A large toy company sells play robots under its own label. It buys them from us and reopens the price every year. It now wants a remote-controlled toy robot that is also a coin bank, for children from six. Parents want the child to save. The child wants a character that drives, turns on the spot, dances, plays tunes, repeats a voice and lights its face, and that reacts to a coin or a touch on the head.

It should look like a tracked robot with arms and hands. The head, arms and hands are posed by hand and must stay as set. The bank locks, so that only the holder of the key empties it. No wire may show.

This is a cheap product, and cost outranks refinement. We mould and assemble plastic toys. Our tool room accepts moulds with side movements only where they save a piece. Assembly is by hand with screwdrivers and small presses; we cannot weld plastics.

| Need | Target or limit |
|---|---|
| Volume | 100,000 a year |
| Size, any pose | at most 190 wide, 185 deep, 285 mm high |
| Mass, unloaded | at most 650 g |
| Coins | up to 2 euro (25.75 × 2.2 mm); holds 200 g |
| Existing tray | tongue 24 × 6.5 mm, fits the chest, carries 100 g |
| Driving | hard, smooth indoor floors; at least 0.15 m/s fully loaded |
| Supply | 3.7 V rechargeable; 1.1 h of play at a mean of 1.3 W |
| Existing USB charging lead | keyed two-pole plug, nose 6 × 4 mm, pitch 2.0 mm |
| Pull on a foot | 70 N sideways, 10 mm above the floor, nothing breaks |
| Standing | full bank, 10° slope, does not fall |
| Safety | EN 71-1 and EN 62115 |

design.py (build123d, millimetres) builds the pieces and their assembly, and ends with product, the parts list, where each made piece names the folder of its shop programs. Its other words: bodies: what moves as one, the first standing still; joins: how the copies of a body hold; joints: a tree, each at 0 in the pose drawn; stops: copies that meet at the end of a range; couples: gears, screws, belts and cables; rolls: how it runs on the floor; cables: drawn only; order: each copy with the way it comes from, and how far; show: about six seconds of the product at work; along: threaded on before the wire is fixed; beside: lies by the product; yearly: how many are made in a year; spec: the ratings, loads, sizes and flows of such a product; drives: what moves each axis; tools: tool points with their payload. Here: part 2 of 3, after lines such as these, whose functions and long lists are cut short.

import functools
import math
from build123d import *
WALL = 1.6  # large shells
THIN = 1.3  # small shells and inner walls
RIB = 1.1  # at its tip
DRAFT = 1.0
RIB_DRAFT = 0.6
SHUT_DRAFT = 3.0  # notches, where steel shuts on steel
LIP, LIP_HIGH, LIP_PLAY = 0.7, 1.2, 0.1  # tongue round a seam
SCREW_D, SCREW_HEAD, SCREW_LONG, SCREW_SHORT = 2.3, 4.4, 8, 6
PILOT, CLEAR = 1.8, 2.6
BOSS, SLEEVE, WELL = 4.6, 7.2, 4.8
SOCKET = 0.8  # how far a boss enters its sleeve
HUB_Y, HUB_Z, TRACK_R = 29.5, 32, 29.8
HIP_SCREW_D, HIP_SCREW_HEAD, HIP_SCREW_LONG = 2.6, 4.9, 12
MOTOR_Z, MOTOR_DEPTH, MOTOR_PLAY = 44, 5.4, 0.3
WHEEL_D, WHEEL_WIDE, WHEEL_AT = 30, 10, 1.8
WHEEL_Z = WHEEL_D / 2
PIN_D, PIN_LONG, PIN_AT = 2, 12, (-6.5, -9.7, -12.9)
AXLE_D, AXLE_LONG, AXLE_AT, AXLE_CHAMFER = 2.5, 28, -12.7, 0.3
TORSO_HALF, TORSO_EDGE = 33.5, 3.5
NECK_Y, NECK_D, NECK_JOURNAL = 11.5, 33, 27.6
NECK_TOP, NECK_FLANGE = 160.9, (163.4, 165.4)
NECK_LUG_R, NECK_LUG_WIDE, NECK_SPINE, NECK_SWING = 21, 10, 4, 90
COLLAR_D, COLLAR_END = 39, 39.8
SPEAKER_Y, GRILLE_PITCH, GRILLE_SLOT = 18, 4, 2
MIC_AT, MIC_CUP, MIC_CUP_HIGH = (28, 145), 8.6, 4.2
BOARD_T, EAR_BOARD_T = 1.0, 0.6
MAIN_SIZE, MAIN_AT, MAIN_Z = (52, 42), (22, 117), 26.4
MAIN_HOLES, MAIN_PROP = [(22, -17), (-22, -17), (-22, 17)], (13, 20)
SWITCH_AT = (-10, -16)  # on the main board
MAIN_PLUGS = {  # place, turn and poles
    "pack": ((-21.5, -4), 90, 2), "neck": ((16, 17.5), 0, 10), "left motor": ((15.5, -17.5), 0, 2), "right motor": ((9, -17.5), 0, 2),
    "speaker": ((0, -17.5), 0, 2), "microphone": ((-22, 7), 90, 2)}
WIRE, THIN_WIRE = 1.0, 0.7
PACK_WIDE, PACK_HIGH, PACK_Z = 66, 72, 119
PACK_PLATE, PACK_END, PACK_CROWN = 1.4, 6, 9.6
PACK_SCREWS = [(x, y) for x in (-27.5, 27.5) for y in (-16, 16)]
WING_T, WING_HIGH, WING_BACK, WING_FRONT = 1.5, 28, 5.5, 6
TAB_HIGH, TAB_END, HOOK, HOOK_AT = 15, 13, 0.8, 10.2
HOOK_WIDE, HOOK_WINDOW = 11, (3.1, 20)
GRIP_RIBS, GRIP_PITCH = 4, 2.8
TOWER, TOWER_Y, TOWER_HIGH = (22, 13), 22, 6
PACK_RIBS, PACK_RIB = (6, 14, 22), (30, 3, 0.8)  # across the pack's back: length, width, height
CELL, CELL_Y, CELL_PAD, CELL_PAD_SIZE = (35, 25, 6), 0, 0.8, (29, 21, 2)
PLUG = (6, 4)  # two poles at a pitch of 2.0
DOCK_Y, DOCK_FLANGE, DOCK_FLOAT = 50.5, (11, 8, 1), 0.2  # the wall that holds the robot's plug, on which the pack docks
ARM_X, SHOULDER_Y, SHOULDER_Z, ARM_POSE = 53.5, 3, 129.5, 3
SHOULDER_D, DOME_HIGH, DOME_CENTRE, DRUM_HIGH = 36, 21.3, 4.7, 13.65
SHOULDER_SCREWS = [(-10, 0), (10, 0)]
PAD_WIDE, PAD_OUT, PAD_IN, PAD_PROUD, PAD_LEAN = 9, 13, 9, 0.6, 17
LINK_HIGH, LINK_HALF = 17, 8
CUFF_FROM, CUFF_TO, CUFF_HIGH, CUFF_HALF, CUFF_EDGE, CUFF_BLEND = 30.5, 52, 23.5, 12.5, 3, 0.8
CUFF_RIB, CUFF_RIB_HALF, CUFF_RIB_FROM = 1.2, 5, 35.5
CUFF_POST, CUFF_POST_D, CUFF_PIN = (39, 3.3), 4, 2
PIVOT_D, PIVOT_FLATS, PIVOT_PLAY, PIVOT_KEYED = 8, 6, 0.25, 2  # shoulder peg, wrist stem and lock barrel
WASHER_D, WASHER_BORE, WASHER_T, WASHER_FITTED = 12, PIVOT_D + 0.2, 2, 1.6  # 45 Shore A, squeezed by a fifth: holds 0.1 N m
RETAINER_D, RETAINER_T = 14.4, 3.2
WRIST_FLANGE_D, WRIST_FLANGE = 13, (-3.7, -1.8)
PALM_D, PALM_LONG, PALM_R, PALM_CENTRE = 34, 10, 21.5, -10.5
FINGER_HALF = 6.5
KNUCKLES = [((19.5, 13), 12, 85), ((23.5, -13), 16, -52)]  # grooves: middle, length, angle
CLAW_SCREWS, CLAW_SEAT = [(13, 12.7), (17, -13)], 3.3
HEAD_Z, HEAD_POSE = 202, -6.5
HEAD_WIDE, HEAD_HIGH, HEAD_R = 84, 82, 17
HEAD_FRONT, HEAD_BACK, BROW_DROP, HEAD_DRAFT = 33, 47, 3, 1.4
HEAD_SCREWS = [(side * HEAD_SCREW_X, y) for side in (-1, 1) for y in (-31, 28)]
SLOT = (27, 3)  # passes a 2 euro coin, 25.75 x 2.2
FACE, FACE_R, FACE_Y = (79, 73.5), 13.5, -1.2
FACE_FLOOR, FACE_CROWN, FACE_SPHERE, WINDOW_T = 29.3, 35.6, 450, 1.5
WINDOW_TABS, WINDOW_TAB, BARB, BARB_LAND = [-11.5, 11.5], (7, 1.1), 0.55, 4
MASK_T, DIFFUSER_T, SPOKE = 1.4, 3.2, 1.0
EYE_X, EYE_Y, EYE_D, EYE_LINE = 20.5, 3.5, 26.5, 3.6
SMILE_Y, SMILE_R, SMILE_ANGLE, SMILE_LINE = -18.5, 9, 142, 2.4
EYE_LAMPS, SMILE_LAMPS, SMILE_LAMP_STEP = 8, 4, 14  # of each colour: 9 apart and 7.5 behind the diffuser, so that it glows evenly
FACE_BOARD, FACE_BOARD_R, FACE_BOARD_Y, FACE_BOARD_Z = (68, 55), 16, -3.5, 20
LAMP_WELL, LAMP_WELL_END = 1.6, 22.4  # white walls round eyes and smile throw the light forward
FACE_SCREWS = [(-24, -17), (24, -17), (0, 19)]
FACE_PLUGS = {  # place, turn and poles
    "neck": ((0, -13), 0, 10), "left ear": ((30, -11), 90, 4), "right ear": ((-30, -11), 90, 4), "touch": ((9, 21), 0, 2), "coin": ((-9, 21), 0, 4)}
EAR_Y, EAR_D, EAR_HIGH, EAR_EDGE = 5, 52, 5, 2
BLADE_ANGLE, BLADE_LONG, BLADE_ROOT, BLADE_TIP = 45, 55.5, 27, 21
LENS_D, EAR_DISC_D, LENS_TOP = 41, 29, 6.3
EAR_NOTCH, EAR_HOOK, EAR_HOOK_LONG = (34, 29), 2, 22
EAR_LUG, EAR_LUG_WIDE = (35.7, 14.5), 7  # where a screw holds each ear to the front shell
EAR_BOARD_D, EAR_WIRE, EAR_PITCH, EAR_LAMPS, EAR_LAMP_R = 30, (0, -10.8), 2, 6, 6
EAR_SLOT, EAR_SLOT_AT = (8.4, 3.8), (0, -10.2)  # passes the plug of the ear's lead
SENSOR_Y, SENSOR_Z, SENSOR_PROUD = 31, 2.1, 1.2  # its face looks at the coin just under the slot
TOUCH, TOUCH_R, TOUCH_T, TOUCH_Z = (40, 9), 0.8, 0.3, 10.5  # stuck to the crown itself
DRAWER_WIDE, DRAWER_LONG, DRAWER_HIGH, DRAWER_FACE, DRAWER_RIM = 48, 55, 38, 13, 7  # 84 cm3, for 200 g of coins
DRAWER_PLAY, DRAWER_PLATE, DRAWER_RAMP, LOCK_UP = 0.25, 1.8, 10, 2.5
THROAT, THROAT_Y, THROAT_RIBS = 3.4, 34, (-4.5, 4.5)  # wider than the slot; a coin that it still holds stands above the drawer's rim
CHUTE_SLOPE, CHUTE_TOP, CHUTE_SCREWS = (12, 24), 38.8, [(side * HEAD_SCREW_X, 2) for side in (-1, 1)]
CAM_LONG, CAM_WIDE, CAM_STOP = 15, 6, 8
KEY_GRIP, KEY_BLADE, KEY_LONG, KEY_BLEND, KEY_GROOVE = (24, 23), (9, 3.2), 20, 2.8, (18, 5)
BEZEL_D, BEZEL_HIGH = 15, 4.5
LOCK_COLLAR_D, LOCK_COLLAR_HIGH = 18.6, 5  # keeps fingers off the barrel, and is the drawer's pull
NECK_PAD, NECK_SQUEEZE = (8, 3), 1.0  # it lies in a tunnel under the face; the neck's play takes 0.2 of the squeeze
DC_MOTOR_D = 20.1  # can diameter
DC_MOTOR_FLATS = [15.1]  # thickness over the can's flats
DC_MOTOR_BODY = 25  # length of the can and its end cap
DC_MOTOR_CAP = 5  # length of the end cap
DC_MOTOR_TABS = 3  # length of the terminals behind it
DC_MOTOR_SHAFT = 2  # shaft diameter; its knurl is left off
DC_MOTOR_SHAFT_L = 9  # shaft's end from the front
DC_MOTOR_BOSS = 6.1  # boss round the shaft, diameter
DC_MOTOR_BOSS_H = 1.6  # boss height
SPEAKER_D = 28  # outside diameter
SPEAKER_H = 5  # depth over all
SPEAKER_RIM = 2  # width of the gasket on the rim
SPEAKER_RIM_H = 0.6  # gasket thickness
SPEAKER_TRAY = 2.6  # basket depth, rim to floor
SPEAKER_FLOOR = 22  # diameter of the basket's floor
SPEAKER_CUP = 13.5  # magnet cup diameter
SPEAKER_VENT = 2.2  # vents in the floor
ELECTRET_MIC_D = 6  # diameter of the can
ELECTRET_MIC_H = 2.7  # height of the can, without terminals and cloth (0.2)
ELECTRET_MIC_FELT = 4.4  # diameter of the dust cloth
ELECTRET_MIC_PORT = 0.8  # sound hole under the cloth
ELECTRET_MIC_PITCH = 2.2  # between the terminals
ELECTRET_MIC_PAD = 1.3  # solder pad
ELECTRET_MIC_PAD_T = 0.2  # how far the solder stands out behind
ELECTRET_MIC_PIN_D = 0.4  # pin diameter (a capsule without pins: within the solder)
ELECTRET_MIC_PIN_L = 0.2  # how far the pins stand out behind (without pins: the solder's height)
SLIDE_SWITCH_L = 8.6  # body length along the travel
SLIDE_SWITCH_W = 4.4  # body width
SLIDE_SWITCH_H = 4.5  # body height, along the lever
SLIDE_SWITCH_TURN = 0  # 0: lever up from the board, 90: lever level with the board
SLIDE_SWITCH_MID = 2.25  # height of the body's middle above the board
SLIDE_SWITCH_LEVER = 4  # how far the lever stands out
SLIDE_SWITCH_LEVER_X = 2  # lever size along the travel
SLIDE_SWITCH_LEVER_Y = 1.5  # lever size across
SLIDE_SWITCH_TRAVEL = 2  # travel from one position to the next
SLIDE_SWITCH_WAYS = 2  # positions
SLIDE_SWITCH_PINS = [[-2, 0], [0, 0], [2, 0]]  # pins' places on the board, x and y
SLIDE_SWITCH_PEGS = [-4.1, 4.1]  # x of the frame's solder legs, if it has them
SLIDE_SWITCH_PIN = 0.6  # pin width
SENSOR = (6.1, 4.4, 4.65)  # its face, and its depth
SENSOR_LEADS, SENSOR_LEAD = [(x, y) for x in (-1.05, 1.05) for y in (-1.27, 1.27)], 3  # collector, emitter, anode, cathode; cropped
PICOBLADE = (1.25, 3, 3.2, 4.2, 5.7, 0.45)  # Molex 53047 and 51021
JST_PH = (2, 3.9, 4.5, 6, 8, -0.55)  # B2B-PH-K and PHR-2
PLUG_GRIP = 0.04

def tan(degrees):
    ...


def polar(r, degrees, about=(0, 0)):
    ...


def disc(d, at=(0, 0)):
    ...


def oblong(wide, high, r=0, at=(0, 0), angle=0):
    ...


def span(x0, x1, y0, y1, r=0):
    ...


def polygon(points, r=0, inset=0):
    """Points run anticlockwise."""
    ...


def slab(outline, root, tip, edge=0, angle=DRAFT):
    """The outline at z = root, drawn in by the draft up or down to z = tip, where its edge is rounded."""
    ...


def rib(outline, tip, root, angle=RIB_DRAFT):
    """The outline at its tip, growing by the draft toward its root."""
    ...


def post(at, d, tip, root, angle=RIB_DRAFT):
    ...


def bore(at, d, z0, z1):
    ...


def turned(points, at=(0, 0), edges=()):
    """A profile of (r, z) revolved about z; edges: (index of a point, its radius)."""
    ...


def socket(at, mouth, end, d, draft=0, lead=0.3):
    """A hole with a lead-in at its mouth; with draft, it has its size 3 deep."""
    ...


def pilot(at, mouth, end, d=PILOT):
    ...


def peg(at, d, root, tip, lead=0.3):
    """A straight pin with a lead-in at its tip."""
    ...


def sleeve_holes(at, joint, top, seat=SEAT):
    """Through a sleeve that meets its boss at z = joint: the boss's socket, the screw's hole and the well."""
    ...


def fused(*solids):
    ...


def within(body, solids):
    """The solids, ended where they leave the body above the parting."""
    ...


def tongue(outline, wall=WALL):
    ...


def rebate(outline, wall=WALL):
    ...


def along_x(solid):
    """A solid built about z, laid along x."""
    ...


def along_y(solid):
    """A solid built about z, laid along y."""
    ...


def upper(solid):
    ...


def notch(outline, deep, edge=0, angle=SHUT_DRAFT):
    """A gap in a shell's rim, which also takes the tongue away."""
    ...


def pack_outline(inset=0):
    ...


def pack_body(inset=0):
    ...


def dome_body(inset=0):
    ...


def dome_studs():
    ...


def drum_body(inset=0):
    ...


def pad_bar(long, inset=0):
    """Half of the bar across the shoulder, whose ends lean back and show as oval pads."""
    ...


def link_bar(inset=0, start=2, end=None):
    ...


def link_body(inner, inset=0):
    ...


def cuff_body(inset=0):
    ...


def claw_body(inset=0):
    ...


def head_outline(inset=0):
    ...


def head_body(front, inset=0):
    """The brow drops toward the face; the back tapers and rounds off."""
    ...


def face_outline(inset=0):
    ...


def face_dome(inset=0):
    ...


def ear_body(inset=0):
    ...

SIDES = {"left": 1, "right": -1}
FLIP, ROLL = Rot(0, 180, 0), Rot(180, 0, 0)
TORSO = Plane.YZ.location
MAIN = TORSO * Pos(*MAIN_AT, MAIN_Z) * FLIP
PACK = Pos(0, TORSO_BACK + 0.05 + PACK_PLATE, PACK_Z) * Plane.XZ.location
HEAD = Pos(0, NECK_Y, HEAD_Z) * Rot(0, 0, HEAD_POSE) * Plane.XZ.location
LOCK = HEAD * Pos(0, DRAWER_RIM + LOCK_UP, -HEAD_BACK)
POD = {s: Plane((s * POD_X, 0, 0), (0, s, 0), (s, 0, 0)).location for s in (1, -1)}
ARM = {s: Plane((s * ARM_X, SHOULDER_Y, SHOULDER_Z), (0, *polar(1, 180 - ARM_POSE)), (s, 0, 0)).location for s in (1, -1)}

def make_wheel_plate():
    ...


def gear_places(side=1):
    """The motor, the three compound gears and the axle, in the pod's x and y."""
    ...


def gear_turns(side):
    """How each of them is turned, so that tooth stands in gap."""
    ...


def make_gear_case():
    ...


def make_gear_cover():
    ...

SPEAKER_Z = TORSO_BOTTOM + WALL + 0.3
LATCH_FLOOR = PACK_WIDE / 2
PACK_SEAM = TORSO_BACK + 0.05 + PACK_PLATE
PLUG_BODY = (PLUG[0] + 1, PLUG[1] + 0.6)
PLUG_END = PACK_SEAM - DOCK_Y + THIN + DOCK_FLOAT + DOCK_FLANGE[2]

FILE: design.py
def make_microphone_cup():
    with BuildPart() as cup:
        add(peg((0, 0), MIC_CUP, 0, MIC_CUP_HIGH, 0.4))
        add([bore((0, 0), ELECTRET_MIC_D - 0.2, 0, ELECTRET_MIC_H + 0.3), bore((0, 0), 2, 0, MIC_CUP_HIGH)], mode=Mode.SUBTRACT)
    return cup.part


def board(outline, holes, thick=BOARD_T):
    with BuildPart() as bare:
        extrude(outline, thick, dir=(0, 0, 1))
        add([bore(at, d, 0, thick) for at, d in holes], mode=Mode.SUBTRACT)
    return bare.part


SWITCH_HOLES = [((-x, y), 0.9) for x, y in SLIDE_SWITCH_PINS] + [((x, 0), 1.4) for x in SLIDE_SWITCH_PEGS]


def make_main_board():
    switch = [((SWITCH_AT[0] + x, SWITCH_AT[1] + y), d) for (x, y), d in SWITCH_HOLES]
    return board(oblong(*MAIN_SIZE, 2), [(at, CLEAR) for at in MAIN_HOLES] + switch)


# Battery pack


def hook_windows():
    """The steel behind each hook comes through these."""
    return [slab(span(side * (PACK_WIDE / 2 - HOOK_WINDOW[0]), side * (PACK_WIDE / 2 + 0.35), -HOOK_WINDOW[1] / 2, HOOK_WINDOW[1] / 2), -WING_BACK, HOOK_AT, angle=RIB_DRAFT) for side in (-1, 1)]


def pack_wing():
    inner = PACK_WIDE / 2 + 0.05
    outer, tip = inner + WING_T, LATCH_FLOOR - HOOK
    crest = HOOK_AT + HOOK  # its back slopes at 45 degrees, so that a pull of some 20 N takes the pack off
    hook = polygon([(tip, crest + 0.3), (tip, crest), (tip + HOOK + 0.5, HOOK_AT - 0.5), (inner + 0.6, HOOK_AT - 0.5), (inner + 0.6, TAB_END - 0.1), (inner + 0.1, TAB_END - 0.1)])
    ribs = [Solid.make_cylinder(0.8, WING_HIGH - 3, Plane((outer - 0.25, 1.5 - WING_HIGH / 2, 1.3 - WING_BACK + k * GRIP_PITCH), (-1, 0, 0), (0, 1, 0))) for k in range(GRIP_RIBS)]
    return fused(
        *[slab(span(inner, outer, -WING_HIGH / 2, WING_HIGH / 2), 0, z, angle=RIB_DRAFT) for z in (WING_FRONT, -WING_BACK)],
        slab(span(inner, outer, -TAB_HIGH / 2, TAB_HIGH / 2), 0, TAB_END, angle=RIB_DRAFT),
        slab(span(inner - 1, inner + 0.5, -WING_HIGH / 2 + 0.5, WING_HIGH / 2 - 0.5), 0, PACK_PLATE, angle=0),
        slab(hook, -HOOK_WIDE / 2, HOOK_WIDE / 2, angle=0).moved(Rot(90, 0, 0)),
        *ribs,
    )


def tower_body(inset=0):
    return slab(oblong(TOWER[0] - 2 * inset, TOWER[1] - 2 * inset, 2.5 - inset, (0, TOWER_Y)), 0, TOWER_HIGH - inset, angle=2)


def make_pack_base():
    with BuildPart() as base:
        add([slab(pack_outline(), 0, PACK_PLATE, angle=2), tower_body()])
        add(slab(pack_outline(1.65).cut(pack_outline(1.65 + RIB)).face(), 0, -LIP_HIGH, angle=0))
        add([slab(disc(SLEEVE, at), 0, -2) for at in PACK_SCREWS])
        add([pack_wing(), pack_wing().moved(Rot(0, 0, 180))])
        add([tower_body(THIN), *hook_windows(), slab(oblong(PLUG[0] + 2.2, PLUG[1] + 1.8, at=(0, TOWER_Y)), 3, TOWER_HIGH, angle=0)], mode=Mode.SUBTRACT)
        add([hole for at in PACK_SCREWS for hole in sleeve_holes(at, -2, PACK_PLATE, 1.2)[1:]], mode=Mode.SUBTRACT)
    return base.part


def make_pack_cover():
    with BuildPart() as cover:
        add(pack_body())
        add([slab(oblong(*PACK_RIB[:2], 1.2, (0, y)), PACK_END, PACK_CROWN - (PACK_CROWN - PACK_END) * (2 * y / PACK_HIGH) ** 2 + PACK_RIB[2], 0.5, 3) for y in PACK_RIBS])
        add(pack_body(1.5), mode=Mode.SUBTRACT)
        add(within(pack_body(0.7), [
            *[post(at, BOSS, 2, PACK_CROWN) for at in PACK_SCREWS],
            *[rib(oblong(RIB + 0.2, 5, at=(x, TOWER_Y)), 0.75, PACK_CROWN) for x in (-3.3, 3.3)],  # these back the socket
        ]))
        add([pilot(at, 2, 7.5) for at in PACK_SCREWS], mode=Mode.SUBTRACT)
    return cover.part


def make_cell_pad():
    with BuildPart() as pad:
        extrude(oblong(*CELL_PAD_SIZE), CELL_PAD, dir=(0, 0, 1))
    return pad.part


# Arms


def shoulder_notches(long):
    return [pad_bar(long, -0.15), link_bar(-0.15, 11.5, SHOULDER_D / 2 + 3)]


def make_shoulder_dome():
    with BuildPart() as dome:
        add([dome_body(), *dome_studs(), slab(disc(6), DOME_HIGH - 0.5, DOME_HIGH + 0.5, 0.3, 5)])
        add(dome_body(1.5), mode=Mode.SUBTRACT)
        add(shoulder_notches(PAD_OUT), mode=Mode.SUBTRACT)
        add(within(dome_body(0.7), [post(at, BOSS, 0, DOME_HIGH) for at in SHOULDER_SCREWS]))
        add([pilot(at, 0, 14.5) for at in SHOULDER_SCREWS], mode=Mode.SUBTRACT)
    return dome.part


def keyed_outline(play=0):
    return (disc(PIVOT_D + play) & oblong(PIVOT_D + 2, PIVOT_FLATS + play)).face()


PEG_STEP = ARM_X - COLLAR_END + WALL + WASHER_FITTED


def make_shoulder_drum():
    with BuildPart() as drum:
        add(drum_body())
        add(drum_body(1.5), mode=Mode.SUBTRACT)
        add(shoulder_notches(PAD_IN), mode=Mode.SUBTRACT)
        add([post(at, SLEEVE, -SOCKET, DRUM_HIGH - 1) for at in SHOULDER_SCREWS])
        add([bore((0, 0), PIVOT_D, DRUM_HIGH, PEG_STEP), slab(keyed_outline(), PEG_STEP, PEG_STEP + PIVOT_KEYED, 0.3)])
        add([hole for at in SHOULDER_SCREWS for hole in sleeve_holes(at, 0, DRUM_HIGH)], mode=Mode.SUBTRACT)
        add(pilot((0, 0), PEG_STEP + PIVOT_KEYED, DRUM_HIGH - 0.5), mode=Mode.SUBTRACT)
    return drum.part


def retainer(*lugs):
    """A disc that is keyed on a pivot's flats and squeezes a friction washer."""
    with BuildPart() as body:
        add([slab(outline, 0, RETAINER_T, angle=RIB_DRAFT) for outline in (disc(RETAINER_D), *lugs)])
        add([slab(keyed_outline(0.1), 0, PIVOT_KEYED, angle=0), bore((0, 0), CLEAR, 0, RETAINER_T)], mode=Mode.SUBTRACT)
    return body.part


def make_shoulder_retainer():
    return retainer()


def make_friction_washer():
    with BuildPart() as washer:
        with BuildSketch():
            Circle(WASHER_D / 2)
            Circle(WASHER_BORE / 2, mode=Mode.SUBTRACT)
        extrude(amount=WASHER_T)
    return washer.part


CUFF_POSTS = [(CUFF_POST[0], side * CUFF_POST[1]) for side in (1, -1)]


def arm_link(inner):
    with BuildPart() as link:
        add(link_body(inner))
        add(link_body(inner, THIN), mode=Mode.SUBTRACT)
        add([
            bore(SHOULDER_SCREWS[1], (SLEEVE if inner else BOSS) + 0.4, 3, LINK_HALF + 1),
            *[bore(at, CUFF_POST_D + 0.3, 3, LINK_HALF + 1) for at in CUFF_POSTS],
        ], mode=Mode.SUBTRACT)
    return link.part


def make_arm_link_inner():
    return arm_link(True)


def make_arm_link_outer():
    return arm_link(False)


def cuff_notches():
    return [link_bar(-0.12, CUFF_FROM - 3, CUFF_FROM + 5), upper(along_x(bore((0, 0), PIVOT_D + PIVOT_PLAY, CUFF_TO - 3, CUFF_TO + 2)))]


def make_cuff_half():
    pin, hole = CUFF_POSTS
    with BuildPart() as cuff:
        add(cuff_body())
        add(slab(span(CUFF_RIB_FROM, CUFF_TO - 0.3, -CUFF_HIGH / 2 - CUFF_RIB, CUFF_HIGH / 2 + CUFF_RIB, 1), 0, CUFF_RIB_HALF, 0.7, 2))
        add([cuff_body(1.4), *cuff_notches()], mode=Mode.SUBTRACT)
        add([post(at, CUFF_POST_D, 0, CUFF_HALF - 0.7) for at in CUFF_POSTS])
        add(peg(pin, CUFF_PIN, 0, -4))
        add(socket(hole, 0, 7, CUFF_PIN + 0.1), mode=Mode.SUBTRACT)
    return cuff.part


def wrist_stem():
    """Half of the stem; its flange runs behind the cuff's front wall."""
    r, f, (back, front) = PIVOT_D / 2, WRIST_FLANGE_D / 2, WRIST_FLANGE
    points = [(0, back - 0.85), (r, back - 0.7), (r, back), (f, back + 0.1), (f, front - 0.12), (r, front), (r, 0.6), (0, 0.6)]
    return upper(along_x(turned(points).moved(Rot(0, 0, -90))))


def stem_bore():
    return upper(along_x(bore((0, 0), PIVOT_D - 2 * THIN, WRIST_FLANGE[0] - 2, 3).moved(Rot(0, 0, -90))))


def claw_half(inner):
    with BuildPart() as claw:
        add([claw_body(), wrist_stem()])
        add([claw_body(THIN), stem_bore()], mode=Mode.SUBTRACT)
        add([slab(oblong(long, 0.9, at=at, angle=angle), FINGER_HALF - 0.35, FINGER_HALF + 1, angle=0) for at, long, angle in KNUCKLES], mode=Mode.SUBTRACT)
        if inner:
            add(within(claw_body(THIN / 2), [post(at, 9, 0, FINGER_HALF) for at in CLAW_SCREWS]))
            add([hole for at in CLAW_SCREWS for hole in sleeve_holes(at, SOCKET, PALM_D / 2, CLAW_SEAT - SOCKET)], mode=Mode.SUBTRACT)
        else:
            add([post(at, BOSS, -SOCKET, FINGER_HALF - 0.7) for at in CLAW_SCREWS])
            add([pilot(at, -SOCKET, FINGER_HALF - THIN + 0.1) for at in CLAW_SCREWS], mode=Mode.SUBTRACT)
    return claw.part


def make_claw_outer_right():
    return claw_half(False)


def make_claw_outer_left():
    return mirror(claw_half(False), about=Plane.XZ)


def make_claw_inner_left():
    return claw_half(True)


def make_claw_inner_right():
    return mirror(claw_half(True), about=Plane.XZ)


# Head

EYES = [(-EYE_X, EYE_Y), (EYE_X, EYE_Y)]
FLOOR_BACK = FACE_FLOOR - WALL
NECK_PAD_AT = (NECK_FLANGE[0] - HEAD_Z, NECK_D / 2 - NECK_SQUEEZE)  # its underside, and its face
NECK_PAD_LONG = FLOOR_BACK - NECK_PAD_AT[1]
BANK_X, BANK_Y = DRAWER_WIDE / 2 + 0.75, DRAWER_RIM - DRAWER_HIGH - 0.75  # the coin room at the seam; its draft leaves the drawer's play at the back
BANK_FRONT = DRAWER_LONG - HEAD_BACK + 0.7  # clears the drawer's gate mark, and passes no coin
EAR_LUGS = [(side * EAR_LUG[0], EAR_LUG[1]) for side in (-1, 1)]
EAR_LUG_Z = EAR_NOTCH[0] / 2 - 0.2


def head_notches():
    """The neck's hole, the coin slot and the ears' seats: half of each."""
    return [
        fused(upper(along_y(bore((0, 0), NECK_JOURNAL + 0.4, -HEAD_HIGH / 2 - 2, 4 - HEAD_HIGH / 2))), slab(oblong(NECK_JOURNAL + 0.4, 6, at=(0, 1 - HEAD_HIGH / 2)), 0, -2, angle=0)),
        notch(oblong(SLOT[0], 7, at=(0, HEAD_HIGH / 2)), SLOT[1] / 2),
        *[notch(oblong(10.4, EAR_NOTCH[1] + 2, at=(side * HEAD_WIDE / 2, EAR_Y)), EAR_NOTCH[0] / 2) for side in (-1, 1)],
    ]


def smile_outline(more=0):
    with BuildSketch() as outline:
        SlotArc(Edge.make_circle(SMILE_R, Plane((0, SMILE_Y, 0)), 270 - SMILE_ANGLE / 2, 270 + SMILE_ANGLE / 2), SMILE_LINE + 2 * more)
    return outline.face()


def eye_outline(at=(0, 0), more=0):
    return disc(EYE_D + 2 * more, at).cut(disc(EYE_D - 2 * (EYE_LINE + more), at)).face()


def lamp_arcs():
    """The middle, the radius and the angles of each row of lamps behind the face; red, green and blue take turns."""
    eye = [k * 120 / EYE_LAMPS for k in range(3 * EYE_LAMPS)]
    smile = [270 + (k - (3 * SMILE_LAMPS - 1) / 2) * SMILE_LAMP_STEP for k in range(3 * SMILE_LAMPS)]
    return [(at, (EYE_D - EYE_LINE) / 2, eye) for at in EYES] + [((0, SMILE_Y), SMILE_R, smile)]


def crown(z):
    """The height of the front shell's inside under the crown."""
    return HEAD_HIGH / 2 - WALL - z * tan(HEAD_DRAFT) - BROW_DROP * (z / HEAD_FRONT) ** 2


def sensor_cradle():
    """A channel that stands on the face's floor: the sensor sits in its end, and the leads leave by its open underside."""
    wide, high, deep = SENSOR
    tip = SENSOR_Z + SENSOR_PROUD
    channel = oblong(wide + 2 * RIB + 0.1, high + 2 * RIB + 0.1, 0.6, (0, SENSOR_Y)).cut(oblong(high, high - 0.4, at=(0, SENSOR_Y)), oblong(3.6, high, at=(0, SENSOR_Y - high / 2))).face()
    return rib(channel, tip, FACE_FLOOR - 1).cut(slab(oblong(wide + 0.1, high + 0.1, at=(0, SENSOR_Y)), tip, SENSOR_Z + deep, angle=0))


def tab_outlines(more, inward, outward):
    """Round each of the window's tabs."""
    edges = [(side, FACE_Y + side * FACE[1] / 2) for side in (-1, 1)]
    return [span(x - WINDOW_TAB[0] / 2 - more, x + WINDOW_TAB[0] / 2 + more, y - side * (WINDOW_TAB[1] + inward), y + side * outward) for x in WINDOW_TABS for side, y in edges]


def make_head_front():
    pad, roof = NECK_PAD[0] / 2 + 0.1, NECK_PAD_AT[0] + NECK_PAD[1] + 0.1
    tunnel = span(-pad - RIB, pad + RIB, -HEAD_HIGH / 2, roof + RIB).cut(span(-pad, pad, -HEAD_HIGH, roof)).face()
    wells = [disc(EYE_D + 2 * (LAMP_WELL + RIB), at).cut(disc(EYE_D + 2 * LAMP_WELL, at)) for at in EYES] + [smile_outline(LAMP_WELL + RIB).cut(smile_outline(LAMP_WELL))]
    with BuildPart() as shell:
        add(head_body(True))
        fillet(shell.faces().sort_by(Axis.Z)[-1].edges(), 0.7)
        add([head_body(True, WALL).split(Plane.XY.offset(FLOOR_BACK), Keep.BOTTOM), rebate(head_outline)], mode=Mode.SUBTRACT)
        add(within(head_body(True, WALL / 2), [
            *[post(at, BOSS, -SOCKET, FACE_FLOOR - 1) for at in HEAD_SCREWS],
            *[post(at, SLEEVE + 0.2, FACE_BOARD_Z + BOARD_T, FACE_FLOOR - 1) for at in FACE_SCREWS],
            *[post(at, BOSS, EAR_LUG_Z, FACE_FLOOR - 1) for at in EAR_LUGS],
            *[rib(oblong(4, 2, at=polar(EYE_D / 2 + LAMP_WELL + 2.3, turn, eye), angle=turn), LAMP_WELL_END + 0.5, FACE_FLOOR - 1) for eye, turn in zip(EYES, (144, 36))],  # tie them to the wells
            *[rib(outline.face(), LAMP_WELL_END, FACE_FLOOR - 1, 2 * DRAFT) for outline in wells],
            rib(tunnel, NECK_D / 2 + 0.5, FACE_FLOOR - 1),  # holds the neck's pad
            *[rib(span(side * (NECK_LUG_R - 3), side * (NECK_LUG_R - 1), -HEAD_HIGH / 2, NECK_FLANGE[1] + 1.4 - HEAD_Z), NECK_LUG_WIDE / 2 + 0.05, FACE_FLOOR - 1) for side in (-1, 1)],  # the neck's lug meets their ends
            *[rib(outline, FLOOR_BACK - BARB_LAND, FACE_FLOOR - 1) for outline in tab_outlines(1, -WINDOW_TAB[1], 3)],  # the window's barbs catch behind these
        ]))
        add(sensor_cradle())
        add([*head_notches(), rib(face_outline(-0.1), FACE_FLOOR, HEAD_FRONT + 1)], mode=Mode.SUBTRACT)
        add([
            *[pilot(at, EAR_LUG_Z, EAR_LUG_Z + 8) for at in EAR_LUGS],
            *[pilot(at, -SOCKET, 11) for at in HEAD_SCREWS],
            *[post(at, 2.3, 12.5, FACE_FLOOR + 1) for at in HEAD_SCREWS],  # cores the bosses from the front
            *[post(at, BOSS + 0.35, FACE_BOARD_Z, FACE_FLOOR + 1) for at in FACE_SCREWS],
            *[slab(outline, FLOOR_BACK - 0.1, FACE_FLOOR + 1, angle=0) for outline in (*[disc(EYE_D + 3, at) for at in EYES], smile_outline(1.5))],
            *[slab(outline, FLOOR_BACK - BARB_LAND, FACE_FLOOR + 1, angle=0) for outline in tab_outlines(1.5, 0.7, 0.1)],
        ], mode=Mode.SUBTRACT)
    return shell.part


def drawer_ledges():
    """These keep the drawer from tipping as it comes out, and its face stops on their ends."""
    return [span(side * (DRAWER_WIDE / 2 - 2), side * (BANK_X + RIB / 2), DRAWER_RIM + 0.7, DRAWER_RIM + 0.7 + RIB) for side in (-1, 1)]


def make_head_rear():
    top, sleeves = HEAD_BACK + 1, HEAD_SCREWS + CHUTE_SCREWS
    bank = span(-BANK_X - THIN, BANK_X + THIN, BANK_Y - THIN, HEAD_HIGH / 2).cut(span(-BANK_X, BANK_X, BANK_Y, HEAD_HIGH)).face()
    lintel = DRAWER_RIM + DRAWER_FACE + DRAWER_PLAY + HEAD_BACK * tan(RIB_DRAFT)
    with BuildPart() as shell:
        add(head_body(False))
        add(head_body(False, WALL), mode=Mode.SUBTRACT)
        add(within(head_body(False, WALL / 2), [
            *[post(at, SLEEVE, 0, top) for at in sleeves],
            rib(bank, 0, top),  # the coin room's floor and sides part it from the neck and the boards
            *[rib(span(x - RIB / 2, x + RIB / 2, THROAT_Y, HEAD_HIGH / 2), THROAT / 2, top) for x in THROAT_RIBS],  # their ends are the throat's rear side
        ]))
        add(tongue(head_outline))
        add([*head_notches(), slab(span(-BANK_X, BANK_X, BANK_Y, lintel), 0, top, angle=RIB_DRAFT)], mode=Mode.SUBTRACT)
        add([rib(outline, 0.5, HEAD_BACK - DRAWER_PLATE) for outline in drawer_ledges()])
        add([hole for at in sleeves for hole in sleeve_holes(at, SOCKET, top)], mode=Mode.SUBTRACT)
    return shell.part


def make_neck_pad():
    with BuildPart() as pad:
        extrude(oblong(NECK_PAD[0], NECK_PAD_LONG, 0.5), NECK_PAD[1], dir=(0, 0, 1))
    return pad.part


WINDOW_Z = FACE_FLOOR + MASK_T
BARB_Z = FLOOR_BACK - BARB_LAND - 0.1 - WINDOW_Z


def make_face_window():
    down = Pos(0, 0, -WINDOW_Z)
    barb = polygon([(-WINDOW_TAB[1], 0), (0.1 - WINDOW_TAB[1], BARB_Z - 2.2), (0, BARB_Z - 2.2), (BARB, BARB_Z - 0.4), (BARB, BARB_Z), (-BARB_Z * tan(RIB_DRAFT), BARB_Z), (0, 0)])
    taper = slab(oblong(WINDOW_TAB[0] - 2 * BARB_Z * tan(SHUT_DRAFT), 10), 0, BARB_Z - 3, angle=SHUT_DRAFT)
    tab = along_x(slab(barb, -WINDOW_TAB[0], WINDOW_TAB[0], angle=0)) & taper
    with BuildPart() as window:
        add(slab(face_outline(), 0, 6) & face_dome().moved(down))
        add(slab(face_outline(WINDOW_TAB[1]), 0, 6) & face_dome(WINDOW_T).moved(down), mode=Mode.SUBTRACT)
        add([tab.moved(Pos(x, FACE_Y + side * FACE[1] / 2) * Rot(0, 0, 90 - 90 * side)) for x in WINDOW_TABS for side in (-1, 1)])
    return window.part


def make_face_mask():
    boss_end = FACE_BOARD_Z + BOARD_T + 0.1 - FACE_FLOOR
    spokes = [(polar((EYE_D - EYE_LINE) / 2, turn, at), EYE_LINE, turn) for at in EYES for turn in (30, 150, 270)]
    spokes += [(polar(SMILE_R, turn, (0, SMILE_Y)), SMILE_LINE, turn) for turn in (230, 310)]
    with BuildPart() as mask:  # eyes and smile are open right through; thin spokes behind them carry the pupils and the diffusers
        add(slab(face_outline(0.1), 0, MASK_T))
        add([slab(outline, 0, MASK_T, angle=0) for outline in (*[eye_outline(at) for at in EYES], smile_outline(), *tab_outlines(0.7, 0.7, 1))], mode=Mode.SUBTRACT)
        add([slab(oblong(line + 2.4, SPOKE, at=at, angle=turn), 0, -MASK_T, angle=0) for at, line, turn in spokes])
        add([post(at, BOSS, boss_end, 0) for at in FACE_SCREWS])
        add([pilot(at, boss_end, 0) for at in FACE_SCREWS], mode=Mode.SUBTRACT)
    return mask.part


def make_eye_ring():
    with BuildPart() as ring:
        extrude(eye_outline(more=-0.05), DIFFUSER_T, dir=(0, 0, 1))
        chamfer(ring.edges().filter_by(GeomType.CIRCLE), 0.3)
    return ring.part


def make_smile_diffuser():
    with BuildPart() as smile:
        extrude(smile_outline(-0.05), DIFFUSER_T, dir=(0, 0, 1))
        chamfer([edge for face in smile.faces().filter_by(Plane.XY) for edge in face.edges()], 0.3)
    return smile.part


def make_face_board():
    return board(oblong(*FACE_BOARD, FACE_BOARD_R, (0, FACE_BOARD_Y)), [(at, CLEAR) for at in FACE_SCREWS])


EAR_FLOOR, EAR_SOCKET, RING_LEDGE = WALL, -WALL - 0.5, 4.6
EAR_LEAD, EAR_LUG_T = (2.5, 0.6), 1.8  # the lead-in at each end of a hook
RING_WEB = RING_LEDGE - THIN - EAR_FLOOR


def ear_windows(floor=EAR_SOCKET):
    """The steel behind each hook comes through these."""
    half, long = EAR_NOTCH[1] / 2, EAR_HOOK_LONG / 2 + 0.2
    return [rib(span(-long, long, side * (half - 0.1), side * (half + EAR_HOOK + 0.2)), floor, EAR_FLOOR + 1, 2) for side in (-1, 1)]


def ear():
    half, wide, foot = EAR_NOTCH[1] / 2, EAR_NOTCH[0] - 0.3, EAR_SOCKET - WALL
    frame = oblong(wide, EAR_NOTCH[1], 1).cut(oblong(wide - 4.4, EAR_NOTCH[1] - 4.4, 2)).face()
    end, (run, fall) = EAR_HOOK_LONG / 2, EAR_LEAD
    hook = polygon([(-end, foot), (end, foot), (end, EAR_SOCKET - fall), (end - run, EAR_SOCKET), (run - end, EAR_SOCKET), (-end, EAR_SOCKET - fall)])
    screw_y, screw_z = EAR_LUG[1] - EAR_Y, EAR_LUG[0] - HEAD_WIDE / 2 - 0.05
    lug = slab(span(-EAR_LUG_Z, EAR_LUG_T - EAR_LUG_Z, screw_y - EAR_LUG_WIDE / 2, screw_y + EAR_LUG_WIDE / 2), foot, screw_z - SCREW_HEAD / 2 - 0.6, angle=RIB_DRAFT)
    with BuildPart() as shell:
        add(ear_body())
        add(ear_body(WALL), mode=Mode.SUBTRACT)
        add([rib(oblong(20, THIN + 0.2, at=polar(y, BLADE_ANGLE + 90, polar(EAR_D / 2 + 3, BLADE_ANGLE)), angle=BLADE_ANGLE), 0, EAR_HIGH - 0.7) for y in (-7.5, -2.5, 2.5, 7.5)])
        add(post((0, 0), LENS_D + 4.4, 0, EAR_HIGH - 0.7))
        add([slab(disc(SLEEVE), 0, EAR_SOCKET - THIN), slab(frame, 0, foot, angle=RIB_DRAFT)])  # the frame passes the head's wall, and its hooks lie behind it
        add([slab(hook, side * (half - 1), side * (half + EAR_HOOK), angle=0).moved(Rot(90, 0, 0)) for side in (-1, 1)])
        add(lug.cut(rib(oblong(wide + 2, CLEAR, at=(0, screw_y)), screw_z + CLEAR / 2, screw_z - SCREW_HEAD)))  # a fork for its screw
        add([post((0, 0), LENS_D + 0.2, EAR_FLOOR, EAR_HIGH + 1), *ear_windows()], mode=Mode.SUBTRACT)
        add([post((0, 0), BOSS + 0.25, EAR_SOCKET, EAR_FLOOR + 1), bore((0, 0), CLEAR, foot, 0), slab(oblong(*EAR_SLOT, 0.6, EAR_SLOT_AT), 0, EAR_FLOOR, angle=0)], mode=Mode.SUBTRACT)
    return shell.part


def make_ear_left():
    return ear()


def make_ear_right():
    return mirror(ear(), about=Plane.YZ)


def lens_body():
    """The face that light ring and disc share, from the ring's foot."""
    r, top = LENS_D / 2, LENS_TOP - EAR_FLOOR
    return turned([(0, 0), (r, 0), (r - 0.08, EAR_HIGH + 0.1 - EAR_FLOOR), (EAR_DISC_D / 2, top), (EAR_DISC_D / 4, top + 0.5), (0, top + 0.5)])


def ear_spokes(play=0):
    ledge = RING_LEDGE - EAR_FLOOR
    return fused(*[slab(outline, ledge, ledge + 4, angle=0) for outline in (disc(EAR_DISC_D + 2 * play), oblong(LENS_D - 3 + 2 * play, 1.3 + 2 * play))])


def make_ear_light_ring():
    r, land = EAR_LAMP_R - THIN / 2, RING_WEB + 0.3
    with BuildPart() as ring:  # a clear light guide: a cone of 45 degrees over the lamps turns their light outward, and it fans out to the frosted rim
        add(lens_body())
        add([slab(disc(LENS_D - 2.4), 0, RING_WEB), turned([(0, 0), (r, 0), (r, land), (r + THIN, land + THIN), (0, land + THIN)]), ear_spokes(0.1)], mode=Mode.SUBTRACT)
    return ring.part


def make_ear_disc():
    down = Pos(0, 0, EAR_FLOOR - RING_LEDGE)
    with BuildPart() as cap:
        add((lens_body() & ear_spokes()).moved(down))
        add([post((0, 0), BOSS + 1.8, EAR_FLOOR + EAR_BOARD_T - RING_LEDGE, 0), post((0, 0), BOSS, EAR_SOCKET + 0.1 - RING_LEDGE, -1)])
        add(pilot((0, 0), EAR_SOCKET + 0.1 - RING_LEDGE, 0), mode=Mode.SUBTRACT)
    return cap.part


def make_ear_board():
    return board(disc(EAR_BOARD_D), [((0, 0), BOSS + 0.4)], EAR_BOARD_T)


def chute_body(inset=0):
    """Seen from the side: a ramp that lets the neck's wires pass, room for the drawer's end, and a slope back to the slot. The room inside is open at the top."""
    low, front, throat = BANK_Y - THIN, BANK_FRONT + THIN, THROAT / 2 + THIN
    side = polygon([(low, -5), (HEAD_HIGH, -5), (HEAD_HIGH, throat), (CHUTE_SLOPE[1], throat), (CHUTE_SLOPE[0], front), (low + front - 1.5, front), (low, 1.5)], inset=inset)
    wide = BANK_X + THIN - inset
    return (slab(span(-wide, wide, low - 1, CHUTE_TOP + 2 * bool(inset)), 0, front + 1, angle=RIB_DRAFT) & along_x(slab(side, -HEAD_WIDE, HEAD_WIDE, angle=0))).solid()


def make_coin_chute():
    with BuildPart() as chute:  # it closes the coin room's front, and is the front side of the throat
        add(chute_body())
        add([slab(span(math.copysign(BANK_X + THIN / 2, x), x, y - 1.6, y + 1.6), 0, BANK_FRONT - 0.5) for x, y in CHUTE_SCREWS])
        add([slab(disc(BOSS, at), 0, z) for at in CHUTE_SCREWS for z in (BANK_FRONT, -SOCKET)])
        add([chute_body(THIN), *[pilot(at, -SOCKET, BANK_FRONT - THIN) for at in CHUTE_SCREWS]], mode=Mode.SUBTRACT)
        add(slab(oblong(SENSOR[0] + 1.4, SENSOR[1] + 1.4, 0.5, (0, SENSOR_Y)), 0, THROAT, angle=0), mode=Mode.SUBTRACT)
    return chute.part


def make_touch_plate():
    with BuildPart() as plate:  # its lead is soldered to the underside before it is stuck in
        extrude(oblong(*TOUCH, TOUCH_R), TOUCH_T, dir=(0, 0, 1))
    return plate.part


def drawer_body(inset=0):
    """A ramp under the chute kicks each coin back, so that it lies down."""
    body = slab(span(inset - DRAWER_WIDE / 2, DRAWER_WIDE / 2 - inset, DRAWER_PLATE if inset else -5, DRAWER_LONG - inset, 2 - inset), 0, DRAWER_HIGH - inset, angle=RIB_DRAFT)
    return body.split(Plane((0, DRAWER_LONG - DRAWER_RAMP, DRAWER_HIGH), z_dir=(0, 1, 1)).offset(-inset), Keep.BOTTOM)


def make_coin_drawer():
    with BuildPart() as drawer:  # built upside down, with its face on y = 0
        add(drawer_body())
        add(slab(span(-DRAWER_WIDE / 2, DRAWER_WIDE / 2, -5, DRAWER_PLATE), 0, -DRAWER_FACE, angle=RIB_DRAFT))
        split(bisect_by=Plane.XZ, keep=Keep.BOTTOM)
        add(drawer_body(THIN), mode=Mode.SUBTRACT)
        add(along_y(slab(disc(LOCK_COLLAR_D, (0, LOCK_UP)).cut(disc(BEZEL_D + 0.4, (0, LOCK_UP))).face(), 0, -LOCK_COLLAR_HIGH, 0.4)))
        add([rib(span(side * CAM_STOP, side * (CAM_STOP + RIB), 1, 6.2), CAM_WIDE / 2 - LOCK_UP + 0.02, DRAWER_HIGH - 0.7) for side in (-1, 1)])  # the cam's stops
        add(along_y(bore((0, LOCK_UP), PIVOT_D + PIVOT_PLAY, -1, DRAWER_PLATE + 0.5)), mode=Mode.SUBTRACT)
    return drawer.part


LOCK_STEP = DRAWER_PLATE + WASHER_FITTED

def make_lock_barrel():
    with BuildPart() as barrel:
        add([slab(disc(BEZEL_D), 0, BEZEL_HIGH, 0.8, 3), bore((0, 0), PIVOT_D, 0, -LOCK_STEP)])
        add(slab(keyed_outline(), -LOCK_STEP, -LOCK_STEP - PIVOT_KEYED, 0.3))
        add([rib(oblong(KEY_BLADE[0] + 0.3, KEY_BLADE[1] + 0.3), THIN, BEZEL_HIGH + 1), pilot((0, 0), -LOCK_STEP - PIVOT_KEYED, 0.1)], mode=Mode.SUBTRACT)
    return barrel.part


def make_latch_cam():
    with BuildPart() as cam:  # its arm points along x, its stop lug along y
        add(retainer(span(0, CAM_LONG, -CAM_WIDE / 2, CAM_WIDE / 2, 1), span(-CAM_WIDE / 2, CAM_WIDE / 2, 0, CAM_STOP + 1)))
        add(slab(span(CAM_LONG - 3.6, CAM_LONG - 0.3, -CAM_WIDE / 2 + 0.3, CAM_WIDE / 2 - 0.3), 0, 0.1 - WASHER_FITTED, angle=30))  # the nose behind the head's wall
    return cam.part


def make_key():
    (long, wide), (blade, thick) = KEY_GRIP, KEY_BLADE
    with BuildPart() as key:
        with BuildSketch() as outline:
            RectangleRounded(long, wide, 4)
            with Locations((-long / 2, 0)):
                RectangleRounded(2 * KEY_LONG, blade, 0.6)
            fillet([outline.vertices().sort_by_distance((-long / 2, side * blade / 2))[0] for side in (-1, 1)], KEY_BLEND)
            with Locations((long / 2 + 1.5, 0)):
                Circle(4)
                Circle(1.6, mode=Mode.SUBTRACT)
        extrude(amount=thick)
        add(slab(disc(wide - 3), thick, thick - 1.2, angle=5), mode=Mode.SUBTRACT)  # a ribbed hollow for the thumb
        add(slab(oblong(*KEY_GROOVE, 0.4, (-(long + KEY_LONG) / 2 + 0.5, 0)), thick, thick - 1.2, angle=5), mode=Mode.SUBTRACT)
        add([slab(oblong(1.2, high, 0.5, (x, 0)), thick - 1.2, thick - 0.4, angle=5) for x, high in ((-5, 12), (-2.5, 15), (0, 16), (2.5, 15), (5, 12))])
    return key.part


# Bought parts


def tapping_screw(long, d=SCREW_D, head=SCREW_HEAD):
    high = round(0.83 * d, 2)
    with BuildPart() as screw:
        add(turned([(0, -long), (0.25, -long), (d / 2, 0.8 * d - long), (d / 2, 0), (head / 2, 0), (head / 2, 0.48 * d), (0.63 * d, high), (0, high)]))
        add([slab(oblong(d, 0.55, angle=a), high, high - 1, angle=0) for a in (0, 90)], mode=Mode.SUBTRACT)
    return screw.part


def make_hip_screw():
    return tapping_screw(HIP_SCREW_LONG, HIP_SCREW_D, HIP_SCREW_HEAD)


def make_long_screw():
    return tapping_screw(SCREW_LONG)


def make_short_screw():
    return tapping_screw(SCREW_SHORT)


def dowel(d, long):
    with BuildPart() as pin:
        Cylinder(d / 2, long, align=(Align.CENTER, Align.CENTER, Align.MIN))
        chamfer(pin.edges().filter_by(GeomType.CIRCLE), d / 10)
    return pin.part


def make_gear_pin():
    return dowel(PIN_D, PIN_LONG)


def make_idler_pin():
    return dowel(AXLE_D, AXLE_LONG)


def make_motor_capacitor():
    """In the motor's frame: a ceramic disc behind the end cap, with a leg to each tag."""
    z, tag = -DC_MOTOR_BODY - 1.5, DC_MOTOR_D * 0.33
    with BuildPart() as capacitor:
        add(bore((0, 7.3), 4, z - 1, z + 1))
        for side in (-1, 1):
            start, end = Vector(side * 0.8, 7.2, z), Vector(side * tag, 1.15, z)
            add(Solid.make_cylinder(0.22, (end - start).length, Plane(start, z_dir=end - start)))
    return capacitor.part


def make_cell():
    with BuildPart() as cell:  # the protection board lies under tape at its +x end
        Box(*CELL, align=(Align.CENTER, Align.CENTER, Align.MIN))
        fillet(cell.edges().filter_by(Axis.X), 1.5)
    return cell.part


def make_pack_socket():
    with BuildPart() as body:
        add([slab(oblong(PLUG[0] + 2, PLUG[1] + 1.6), -0.7, TOWER_HIGH - 0.2, angle=0), slab(oblong(PLUG[0] + 4, PLUG[1] + 3.6), TOWER_HIGH - THIN - 1, TOWER_HIGH - THIN, angle=0)])
        add([bore((x, 0), 0.6, -3, -0.7) for x in (-1, 1)])
        add([slab(outline, 0.8, TOWER_HIGH, angle=0) for outline in (oblong(*PLUG), oblong(1.6, 1, at=(0, PLUG[1] / 2)))], mode=Mode.SUBTRACT)
    return body.part


def make_pack_plug():
    wide, high, thick = DOCK_FLANGE
    with BuildPart() as plug:  # a rib on one side keys it; the torso's wall floats between its flanges
        add(slab(oblong(*PLUG), 0.8, TOWER_HIGH - 0.2, angle=0))
        chamfer(plug.faces().sort_by(Axis.Z)[0].edges(), 0.6)
        add([slab(oblong(1.2, 0.8, at=(0, PLUG[1] / 2)), 1.6, TOWER_HIGH - 0.2, angle=0), slab(oblong(*PLUG_BODY, 0.5), TOWER_HIGH - 0.2, PLUG_END, angle=0)])
        add([slab(oblong(wide, high, 0.5), z, z - thick, angle=0) for z in (PLUG_END, PACK_SEAM - DOCK_Y - DOCK_FLOAT)])
    return plug.part


def plug_nose(kind, poles, grip=0):
    """The part of a plug that enters its socket; a rib keys it, and is its friction lock."""
    pitch, more, wide, high, _, aside = kind
    outlines = (oblong((poles - 1) * pitch + more - 0.8, wide - 0.8, at=(0, aside)), oblong(1 + grip, wide / 2, at=(0, aside + wide / 4)))
    return [slab(outline, high / 3, high, angle=0) for outline in outlines]


def board_socket(kind, poles):
    pitch, more, wide, high, _, aside = kind
    with BuildPart() as body:  # its pins are left off
        add(slab(oblong((poles - 1) * pitch + more, wide, at=(0, aside)), 0, high, angle=0))
        add(plug_nose(kind, poles), mode=Mode.SUBTRACT)
    return body.part


def board_plug(kind, poles):
    pitch, more, wide, high, top, aside = kind
    with BuildPart() as body:
        add([*plug_nose(kind, poles, PLUG_GRIP), slab(oblong((poles - 1) * pitch + more, wide, at=(0, aside)), high, top, angle=0)])
        add([bore(((k - (poles - 1) / 2) * pitch, 0), WIRE + 0.05, 0, top) for k in range(poles)], mode=Mode.SUBTRACT)  # each wire's crimp lies in one of these
    return body.part


def make_supply_socket():
    return board_socket(JST_PH, 2)


def make_supply_plug():
    return board_plug(JST_PH, 2)


def make_two_pole_socket():
    return board_socket(PICOBLADE, 2)


def make_two_pole_plug():
    return board_plug(PICOBLADE, 2)


def make_four_pole_socket():
    return board_socket(PICOBLADE, 4)


def make_four_pole_plug():
    return board_plug(PICOBLADE, 4)


def make_ten_pole_socket():
    return board_socket(PICOBLADE, 10)


def make_ten_pole_plug():
    return board_plug(PICOBLADE, 10)


def dc_motor_helper(width, top, length):
    with BuildSketch(Plane.XY.offset(top)) as outline:
        Circle(width / 2)
        for flats in DC_MOTOR_FLATS:
            Rectangle(width + 1, flats + width - DC_MOTOR_D, mode=Mode.INTERSECT)
    return extrude(outline.sketch, -length)


def make_dc_motor_motor():
    top = Align.CENTER, Align.CENTER, Align.MAX
    with BuildPart() as motor:
        add(dc_motor_helper(DC_MOTOR_D, 0, DC_MOTOR_BODY - DC_MOTOR_CAP))
        fillet(motor.faces().sort_by(Axis.Z)[-1].edges(), 0.9)  # the can is drawn from sheet
        add(dc_motor_helper(DC_MOTOR_D - 1, DC_MOTOR_CAP - DC_MOTOR_BODY, DC_MOTOR_CAP))  # plastic end cap
        Cylinder(DC_MOTOR_BOSS / 2, DC_MOTOR_BOSS_H, align=(Align.CENTER, Align.CENTER, Align.MIN))
        Cylinder(DC_MOTOR_SHAFT / 2 + 0.02, 2 * DC_MOTOR_BOSS_H + 2, mode=Mode.SUBTRACT)
        with Locations((0, 0, -DC_MOTOR_BODY)):
            Cylinder(DC_MOTOR_BOSS / 2, DC_MOTOR_TABS / 2, align=top)  # rear bearing
        with Locations((-DC_MOTOR_D * 0.33, 0, -DC_MOTOR_BODY), (DC_MOTOR_D * 0.33, 0, -DC_MOTOR_BODY)):
            Box(0.4, DC_MOTOR_D * 0.1, DC_MOTOR_TABS, align=top)  # terminals
    return motor.part


def make_dc_motor_shaft():
    with BuildPart() as shaft:
        with Locations((0, 0, -DC_MOTOR_BOSS_H - 0.9)):
            Cylinder(DC_MOTOR_SHAFT / 2, DC_MOTOR_SHAFT_L + DC_MOTOR_BOSS_H + 0.9, align=(Align.CENTER, Align.CENTER, Align.MIN))
        chamfer(shaft.edges().group_by(Axis.Z)[-1], 0.2)
    return shaft.part


def make_speaker_basket():
    a, b, g = SPEAKER_D / 2 - SPEAKER_RIM - 0.8, SPEAKER_FLOOR / 2, -SPEAKER_RIM_H
    with BuildPart() as basket:
        with BuildSketch(Plane.XZ):  # 0.5 mm sheet, pressed to a tray with a flat rim
            with BuildLine():
                Polyline((0, -SPEAKER_TRAY), (b, -SPEAKER_TRAY), (a, g), (SPEAKER_D / 2, g), (SPEAKER_D / 2, g - 0.5), (a + 0.5, g - 0.5), (b + 0.4, -SPEAKER_TRAY - 0.5), (0, -SPEAKER_TRAY - 0.5), close=True)
            make_face()
        revolve(axis=Axis.Z)
        with PolarLocations((SPEAKER_CUP + SPEAKER_FLOOR) / 4, 6):
            Cylinder(SPEAKER_VENT / 2, 100, mode=Mode.SUBTRACT)
        with Locations((0, 0, -SPEAKER_H)):
            Cylinder(SPEAKER_CUP / 2, SPEAKER_H - SPEAKER_TRAY, align=(Align.CENTER, Align.CENTER, Align.MIN))  # the magnet in its cup
        fillet(basket.edges().group_by(Axis.Z)[0], 0.5)
    return basket.part


def make_speaker_cone():
    a, g, c = SPEAKER_D / 2 - SPEAKER_RIM, -SPEAKER_RIM_H, SPEAKER_CUP * 0.36
    roll, low = 0.07 * SPEAKER_D, -SPEAKER_TRAY + 0.6
    with BuildPart() as cone:
        with BuildSketch(Plane.XZ):  # rim, roll, cone and dome: one curve drawn twice, 0.25 mm apart
            with BuildLine():
                for up in (0, 0.25):
                    Line((a - 0.02, g + up), (a - 0.8, g + up))
                    ThreePointArc((a - 0.8, g + up), (a - 0.8 - roll / 2, g + up + 0.1 * roll), (a - 0.8 - roll, g + up))
                    Line((a - 0.8 - roll, g + up), (c, low + up))
                    ThreePointArc((c, low + up), (c / 2, low + up + 0.19 * c), (0, low + up + 0.25 * c))
                Line((a - 0.02, g), (a - 0.02, g + 0.25))
                Line((0, low + 0.25 * c), (0, low + 0.25 * c + 0.25))
            make_face()
        revolve(axis=Axis.Z)
    return cone.part


def make_speaker_gasket():
    with BuildPart() as gasket:
        Cylinder(SPEAKER_D / 2, SPEAKER_RIM_H, align=(Align.CENTER, Align.CENTER, Align.MAX))
        Cylinder(SPEAKER_D / 2 - SPEAKER_RIM, SPEAKER_RIM_H, align=(Align.CENTER, Align.CENTER, Align.MAX), mode=Mode.SUBTRACT)
    return gasket.part


def make_speaker_terminals():
    wide = (SPEAKER_FLOOR - SPEAKER_CUP) / 2 - 0.6
    with BuildPart() as terminals:
        with Locations((0, -(SPEAKER_FLOOR + SPEAKER_CUP) / 4, -SPEAKER_TRAY - 0.5)):
            Box(SPEAKER_CUP * 0.38, wide, 0.6, align=(Align.CENTER, Align.CENTER, Align.MAX))
        with Locations((-SPEAKER_CUP * 0.1, -(SPEAKER_FLOOR + SPEAKER_CUP) / 4, -SPEAKER_TRAY - 1.1), (SPEAKER_CUP * 0.1, -(SPEAKER_FLOOR + SPEAKER_CUP) / 4, -SPEAKER_TRAY - 1.1)):
            Cylinder(min(wide, SPEAKER_CUP * 0.2) * 0.4, 0.2, align=(Align.CENTER, Align.CENTER, Align.MAX))  # solder
    return terminals.part


def make_electret_mic_can():
    with BuildPart() as can:
        Cylinder(ELECTRET_MIC_D / 2, ELECTRET_MIC_H, align=(Align.CENTER, Align.CENTER, Align.MIN))
        fillet(can.edges().group_by(Axis.Z)[-1], 0.25)
        fillet(can.edges().group_by(Axis.Z)[0], 0.15)  # the edge is rolled over the board
        Cylinder(ELECTRET_MIC_D / 2 - 0.6, 0.2, align=(Align.CENTER, Align.CENTER, Align.MIN), mode=Mode.SUBTRACT)
        with Locations((0, 0, 0.2)):
            Cylinder(ELECTRET_MIC_D / 2 - 0.2, ELECTRET_MIC_H - 0.4, align=(Align.CENTER, Align.CENTER, Align.MIN), mode=Mode.SUBTRACT)
        with Locations((0, 0, ELECTRET_MIC_H)):
            Cylinder(ELECTRET_MIC_PORT / 2, 1, mode=Mode.SUBTRACT)
    return can.part


def make_electret_mic_cloth():
    with BuildPart() as cloth:
        with Locations((0, 0, ELECTRET_MIC_H)):
            Cylinder(ELECTRET_MIC_FELT / 2, 0.2, align=(Align.CENTER, Align.CENTER, Align.MIN))
    return cloth.part


def make_electret_mic_board():
    with BuildPart() as board:
        with Locations((0, 0, 0.2)):
            Cylinder(ELECTRET_MIC_D / 2 - 0.2, 0.4, align=(Align.CENTER, Align.CENTER, Align.MIN))
    return board.part


def make_electret_mic_terminals():
    with BuildPart() as terminals:
        with Locations((-ELECTRET_MIC_PITCH / 2, 0, 0.2), (ELECTRET_MIC_PITCH / 2, 0, 0.2)):
            Cylinder(ELECTRET_MIC_PAD / 2, ELECTRET_MIC_PAD_T + 0.2, align=(Align.CENTER, Align.CENTER, Align.MAX))
            Cylinder(ELECTRET_MIC_PIN_D / 2, ELECTRET_MIC_PIN_L + 0.2, align=(Align.CENTER, Align.CENTER, Align.MAX))
        with Locations((ELECTRET_MIC_PITCH / 2, 0, 0.2)):  # the track that joins ground to the can
            Box(ELECTRET_MIC_D / 2 - 0.6 - ELECTRET_MIC_PITCH / 2, ELECTRET_MIC_PAD / 2, 0.05, align=(Align.MIN, Align.CENTER, Align.MAX))
    return terminals.part


def make_slide_switch_body():
    run = SLIDE_SWITCH_TRAVEL * (SLIDE_SWITCH_WAYS - 1)
    with BuildPart() as body:
        with Locations(Location((0, 0, SLIDE_SWITCH_MID), (SLIDE_SWITCH_TURN, 0, 0))):
            Box(SLIDE_SWITCH_L - 0.4, SLIDE_SWITCH_W - 0.4, SLIDE_SWITCH_H)  # base
            with Locations((0, 0, 0.4)):
                Box(SLIDE_SWITCH_L, SLIDE_SWITCH_W, SLIDE_SWITCH_H - 0.8)  # steel frame folded round it
            with Locations((0, 0, SLIDE_SWITCH_H / 2)):
                Box(SLIDE_SWITCH_LEVER_X + run + 0.2, SLIDE_SWITCH_LEVER_Y + 0.2, 2, mode=Mode.SUBTRACT)
        with Locations(*[(x, y, -1.2) for x, y in SLIDE_SWITCH_PINS]):
            Box(SLIDE_SWITCH_PIN, 0.4, 4)
        for x in SLIDE_SWITCH_PEGS:
            with Locations((x, 0, -1)):
                Box(0.3, 1.1, 4)
    return body.part


def make_slide_switch_lever():
    with BuildPart() as lever:  # drawn at the -x end of its travel
        with Locations(Location((-SLIDE_SWITCH_TRAVEL * (SLIDE_SWITCH_WAYS - 1) / 2, 0, SLIDE_SWITCH_MID), (SLIDE_SWITCH_TURN, 0, 0))):
            with Locations((0, 0, SLIDE_SWITCH_H / 2 - 0.95)):
                Box(SLIDE_SWITCH_LEVER_X, SLIDE_SWITCH_LEVER_Y, SLIDE_SWITCH_LEVER + 0.95, align=(Align.CENTER, Align.CENTER, Align.MIN))
    return lever.part


def make_coin_sensor():
    with BuildPart() as sensor:  # it looks along -z
        add(slab(oblong(*SENSOR[:2]), 0, SENSOR[2], angle=0))
        add([slab(oblong(1.9, 3.2, at=(x, 0)), 0, 0.2, angle=0) for x in (-1.4, 1.4)], mode=Mode.SUBTRACT)
        add([slab(oblong(0.5, 0.5, at=at), SENSOR[2], SENSOR[2] + SENSOR_LEAD, angle=0) for at in SENSOR_LEADS])
    return sensor.part


# Where the pieces stand. Copies are numbered from the left side to the right.

BOTH = tuple(SIDES.values())
SPEAKER = Pos(0, SPEAKER_Y, SPEAKER_Z) * ROLL
MIC = TORSO * Pos(*MIC_AT, TORSO_HALF - WALL - MIC_CUP_HIGH)
SWITCH = MAIN * Pos(*SWITCH_AT) * FLIP
SOCKET_AT = PACK * Pos(0, TOWER_Y)
FACE_PCB = HEAD * Pos(0, 0, FACE_BOARD_Z)
TOUCH_EDGES = [crown(TOUCH_Z + side * TOUCH[1] / 2) for side in (-1, 1)]
TOUCH_PLATE = HEAD * Pos(0, sum(TOUCH_EDGES) / 2, TOUCH_Z) * Rot(90 + math.degrees(math.asin((TOUCH_EDGES[0] - TOUCH_EDGES[1]) / TOUCH[1])), 0, 0)
COIN_SENSOR = HEAD * Pos(0, SENSOR_Y, SENSOR_Z)
ON_MAIN = {name: MAIN * Pos(*at, BOARD_T) * Rot(0, 0, turn) for name, (at, turn, _) in MAIN_PLUGS.items()}
ON_FACE = {name: FACE_PCB * Pos(*at) * Rot(0, 0, turn) * ROLL for name, (at, turn, _) in FACE_PLUGS.items()}
TWO_POLES = [*[ON_MAIN[name] for name in ("left motor", "right motor", "speaker", "microphone")], ON_FACE["touch"]]
FOUR_POLES = [ON_FACE[name] for name in ("left ear", "right ear", "coin")]
TEN_POLES = [ON_MAIN["neck"], ON_FACE["neck"]]
CAM = LOCK * Pos(0, 0, LOCK_STEP) * Rot(0, 0, 90)
MOTOR = {s: POD[s] * Pos(0, MOTOR_Z, -MOTOR_DEPTH) for s in BOTH}
WHEEL = {s: POD[s] * Pos(s * HUB_Y, WHEEL_Z, WHEEL_AT + WHEEL_WIDE / 2) for s in BOTH}
IDLER = {s: WHEEL[s] * Pos(-2 * s * HUB_Y, 0) for s in BOTH}
RETAINER = {s: ARM[s] * ROLL * Pos(0, 0, PEG_STEP) for s in BOTH}


def gear(side, stage, z):
    return POD[side] * Pos(*gear_places(side)[stage], z) * Rot(0, 0, gear_turns(side)[stage])


if __name__ == "__main__":
    long_screw, short_screw, washer = make_long_screw(), make_short_screw(), make_friction_washer()
    wheel_plate, gear_case, gear_cover = make_wheel_plate(), make_gear_case(), make_gear_cover()
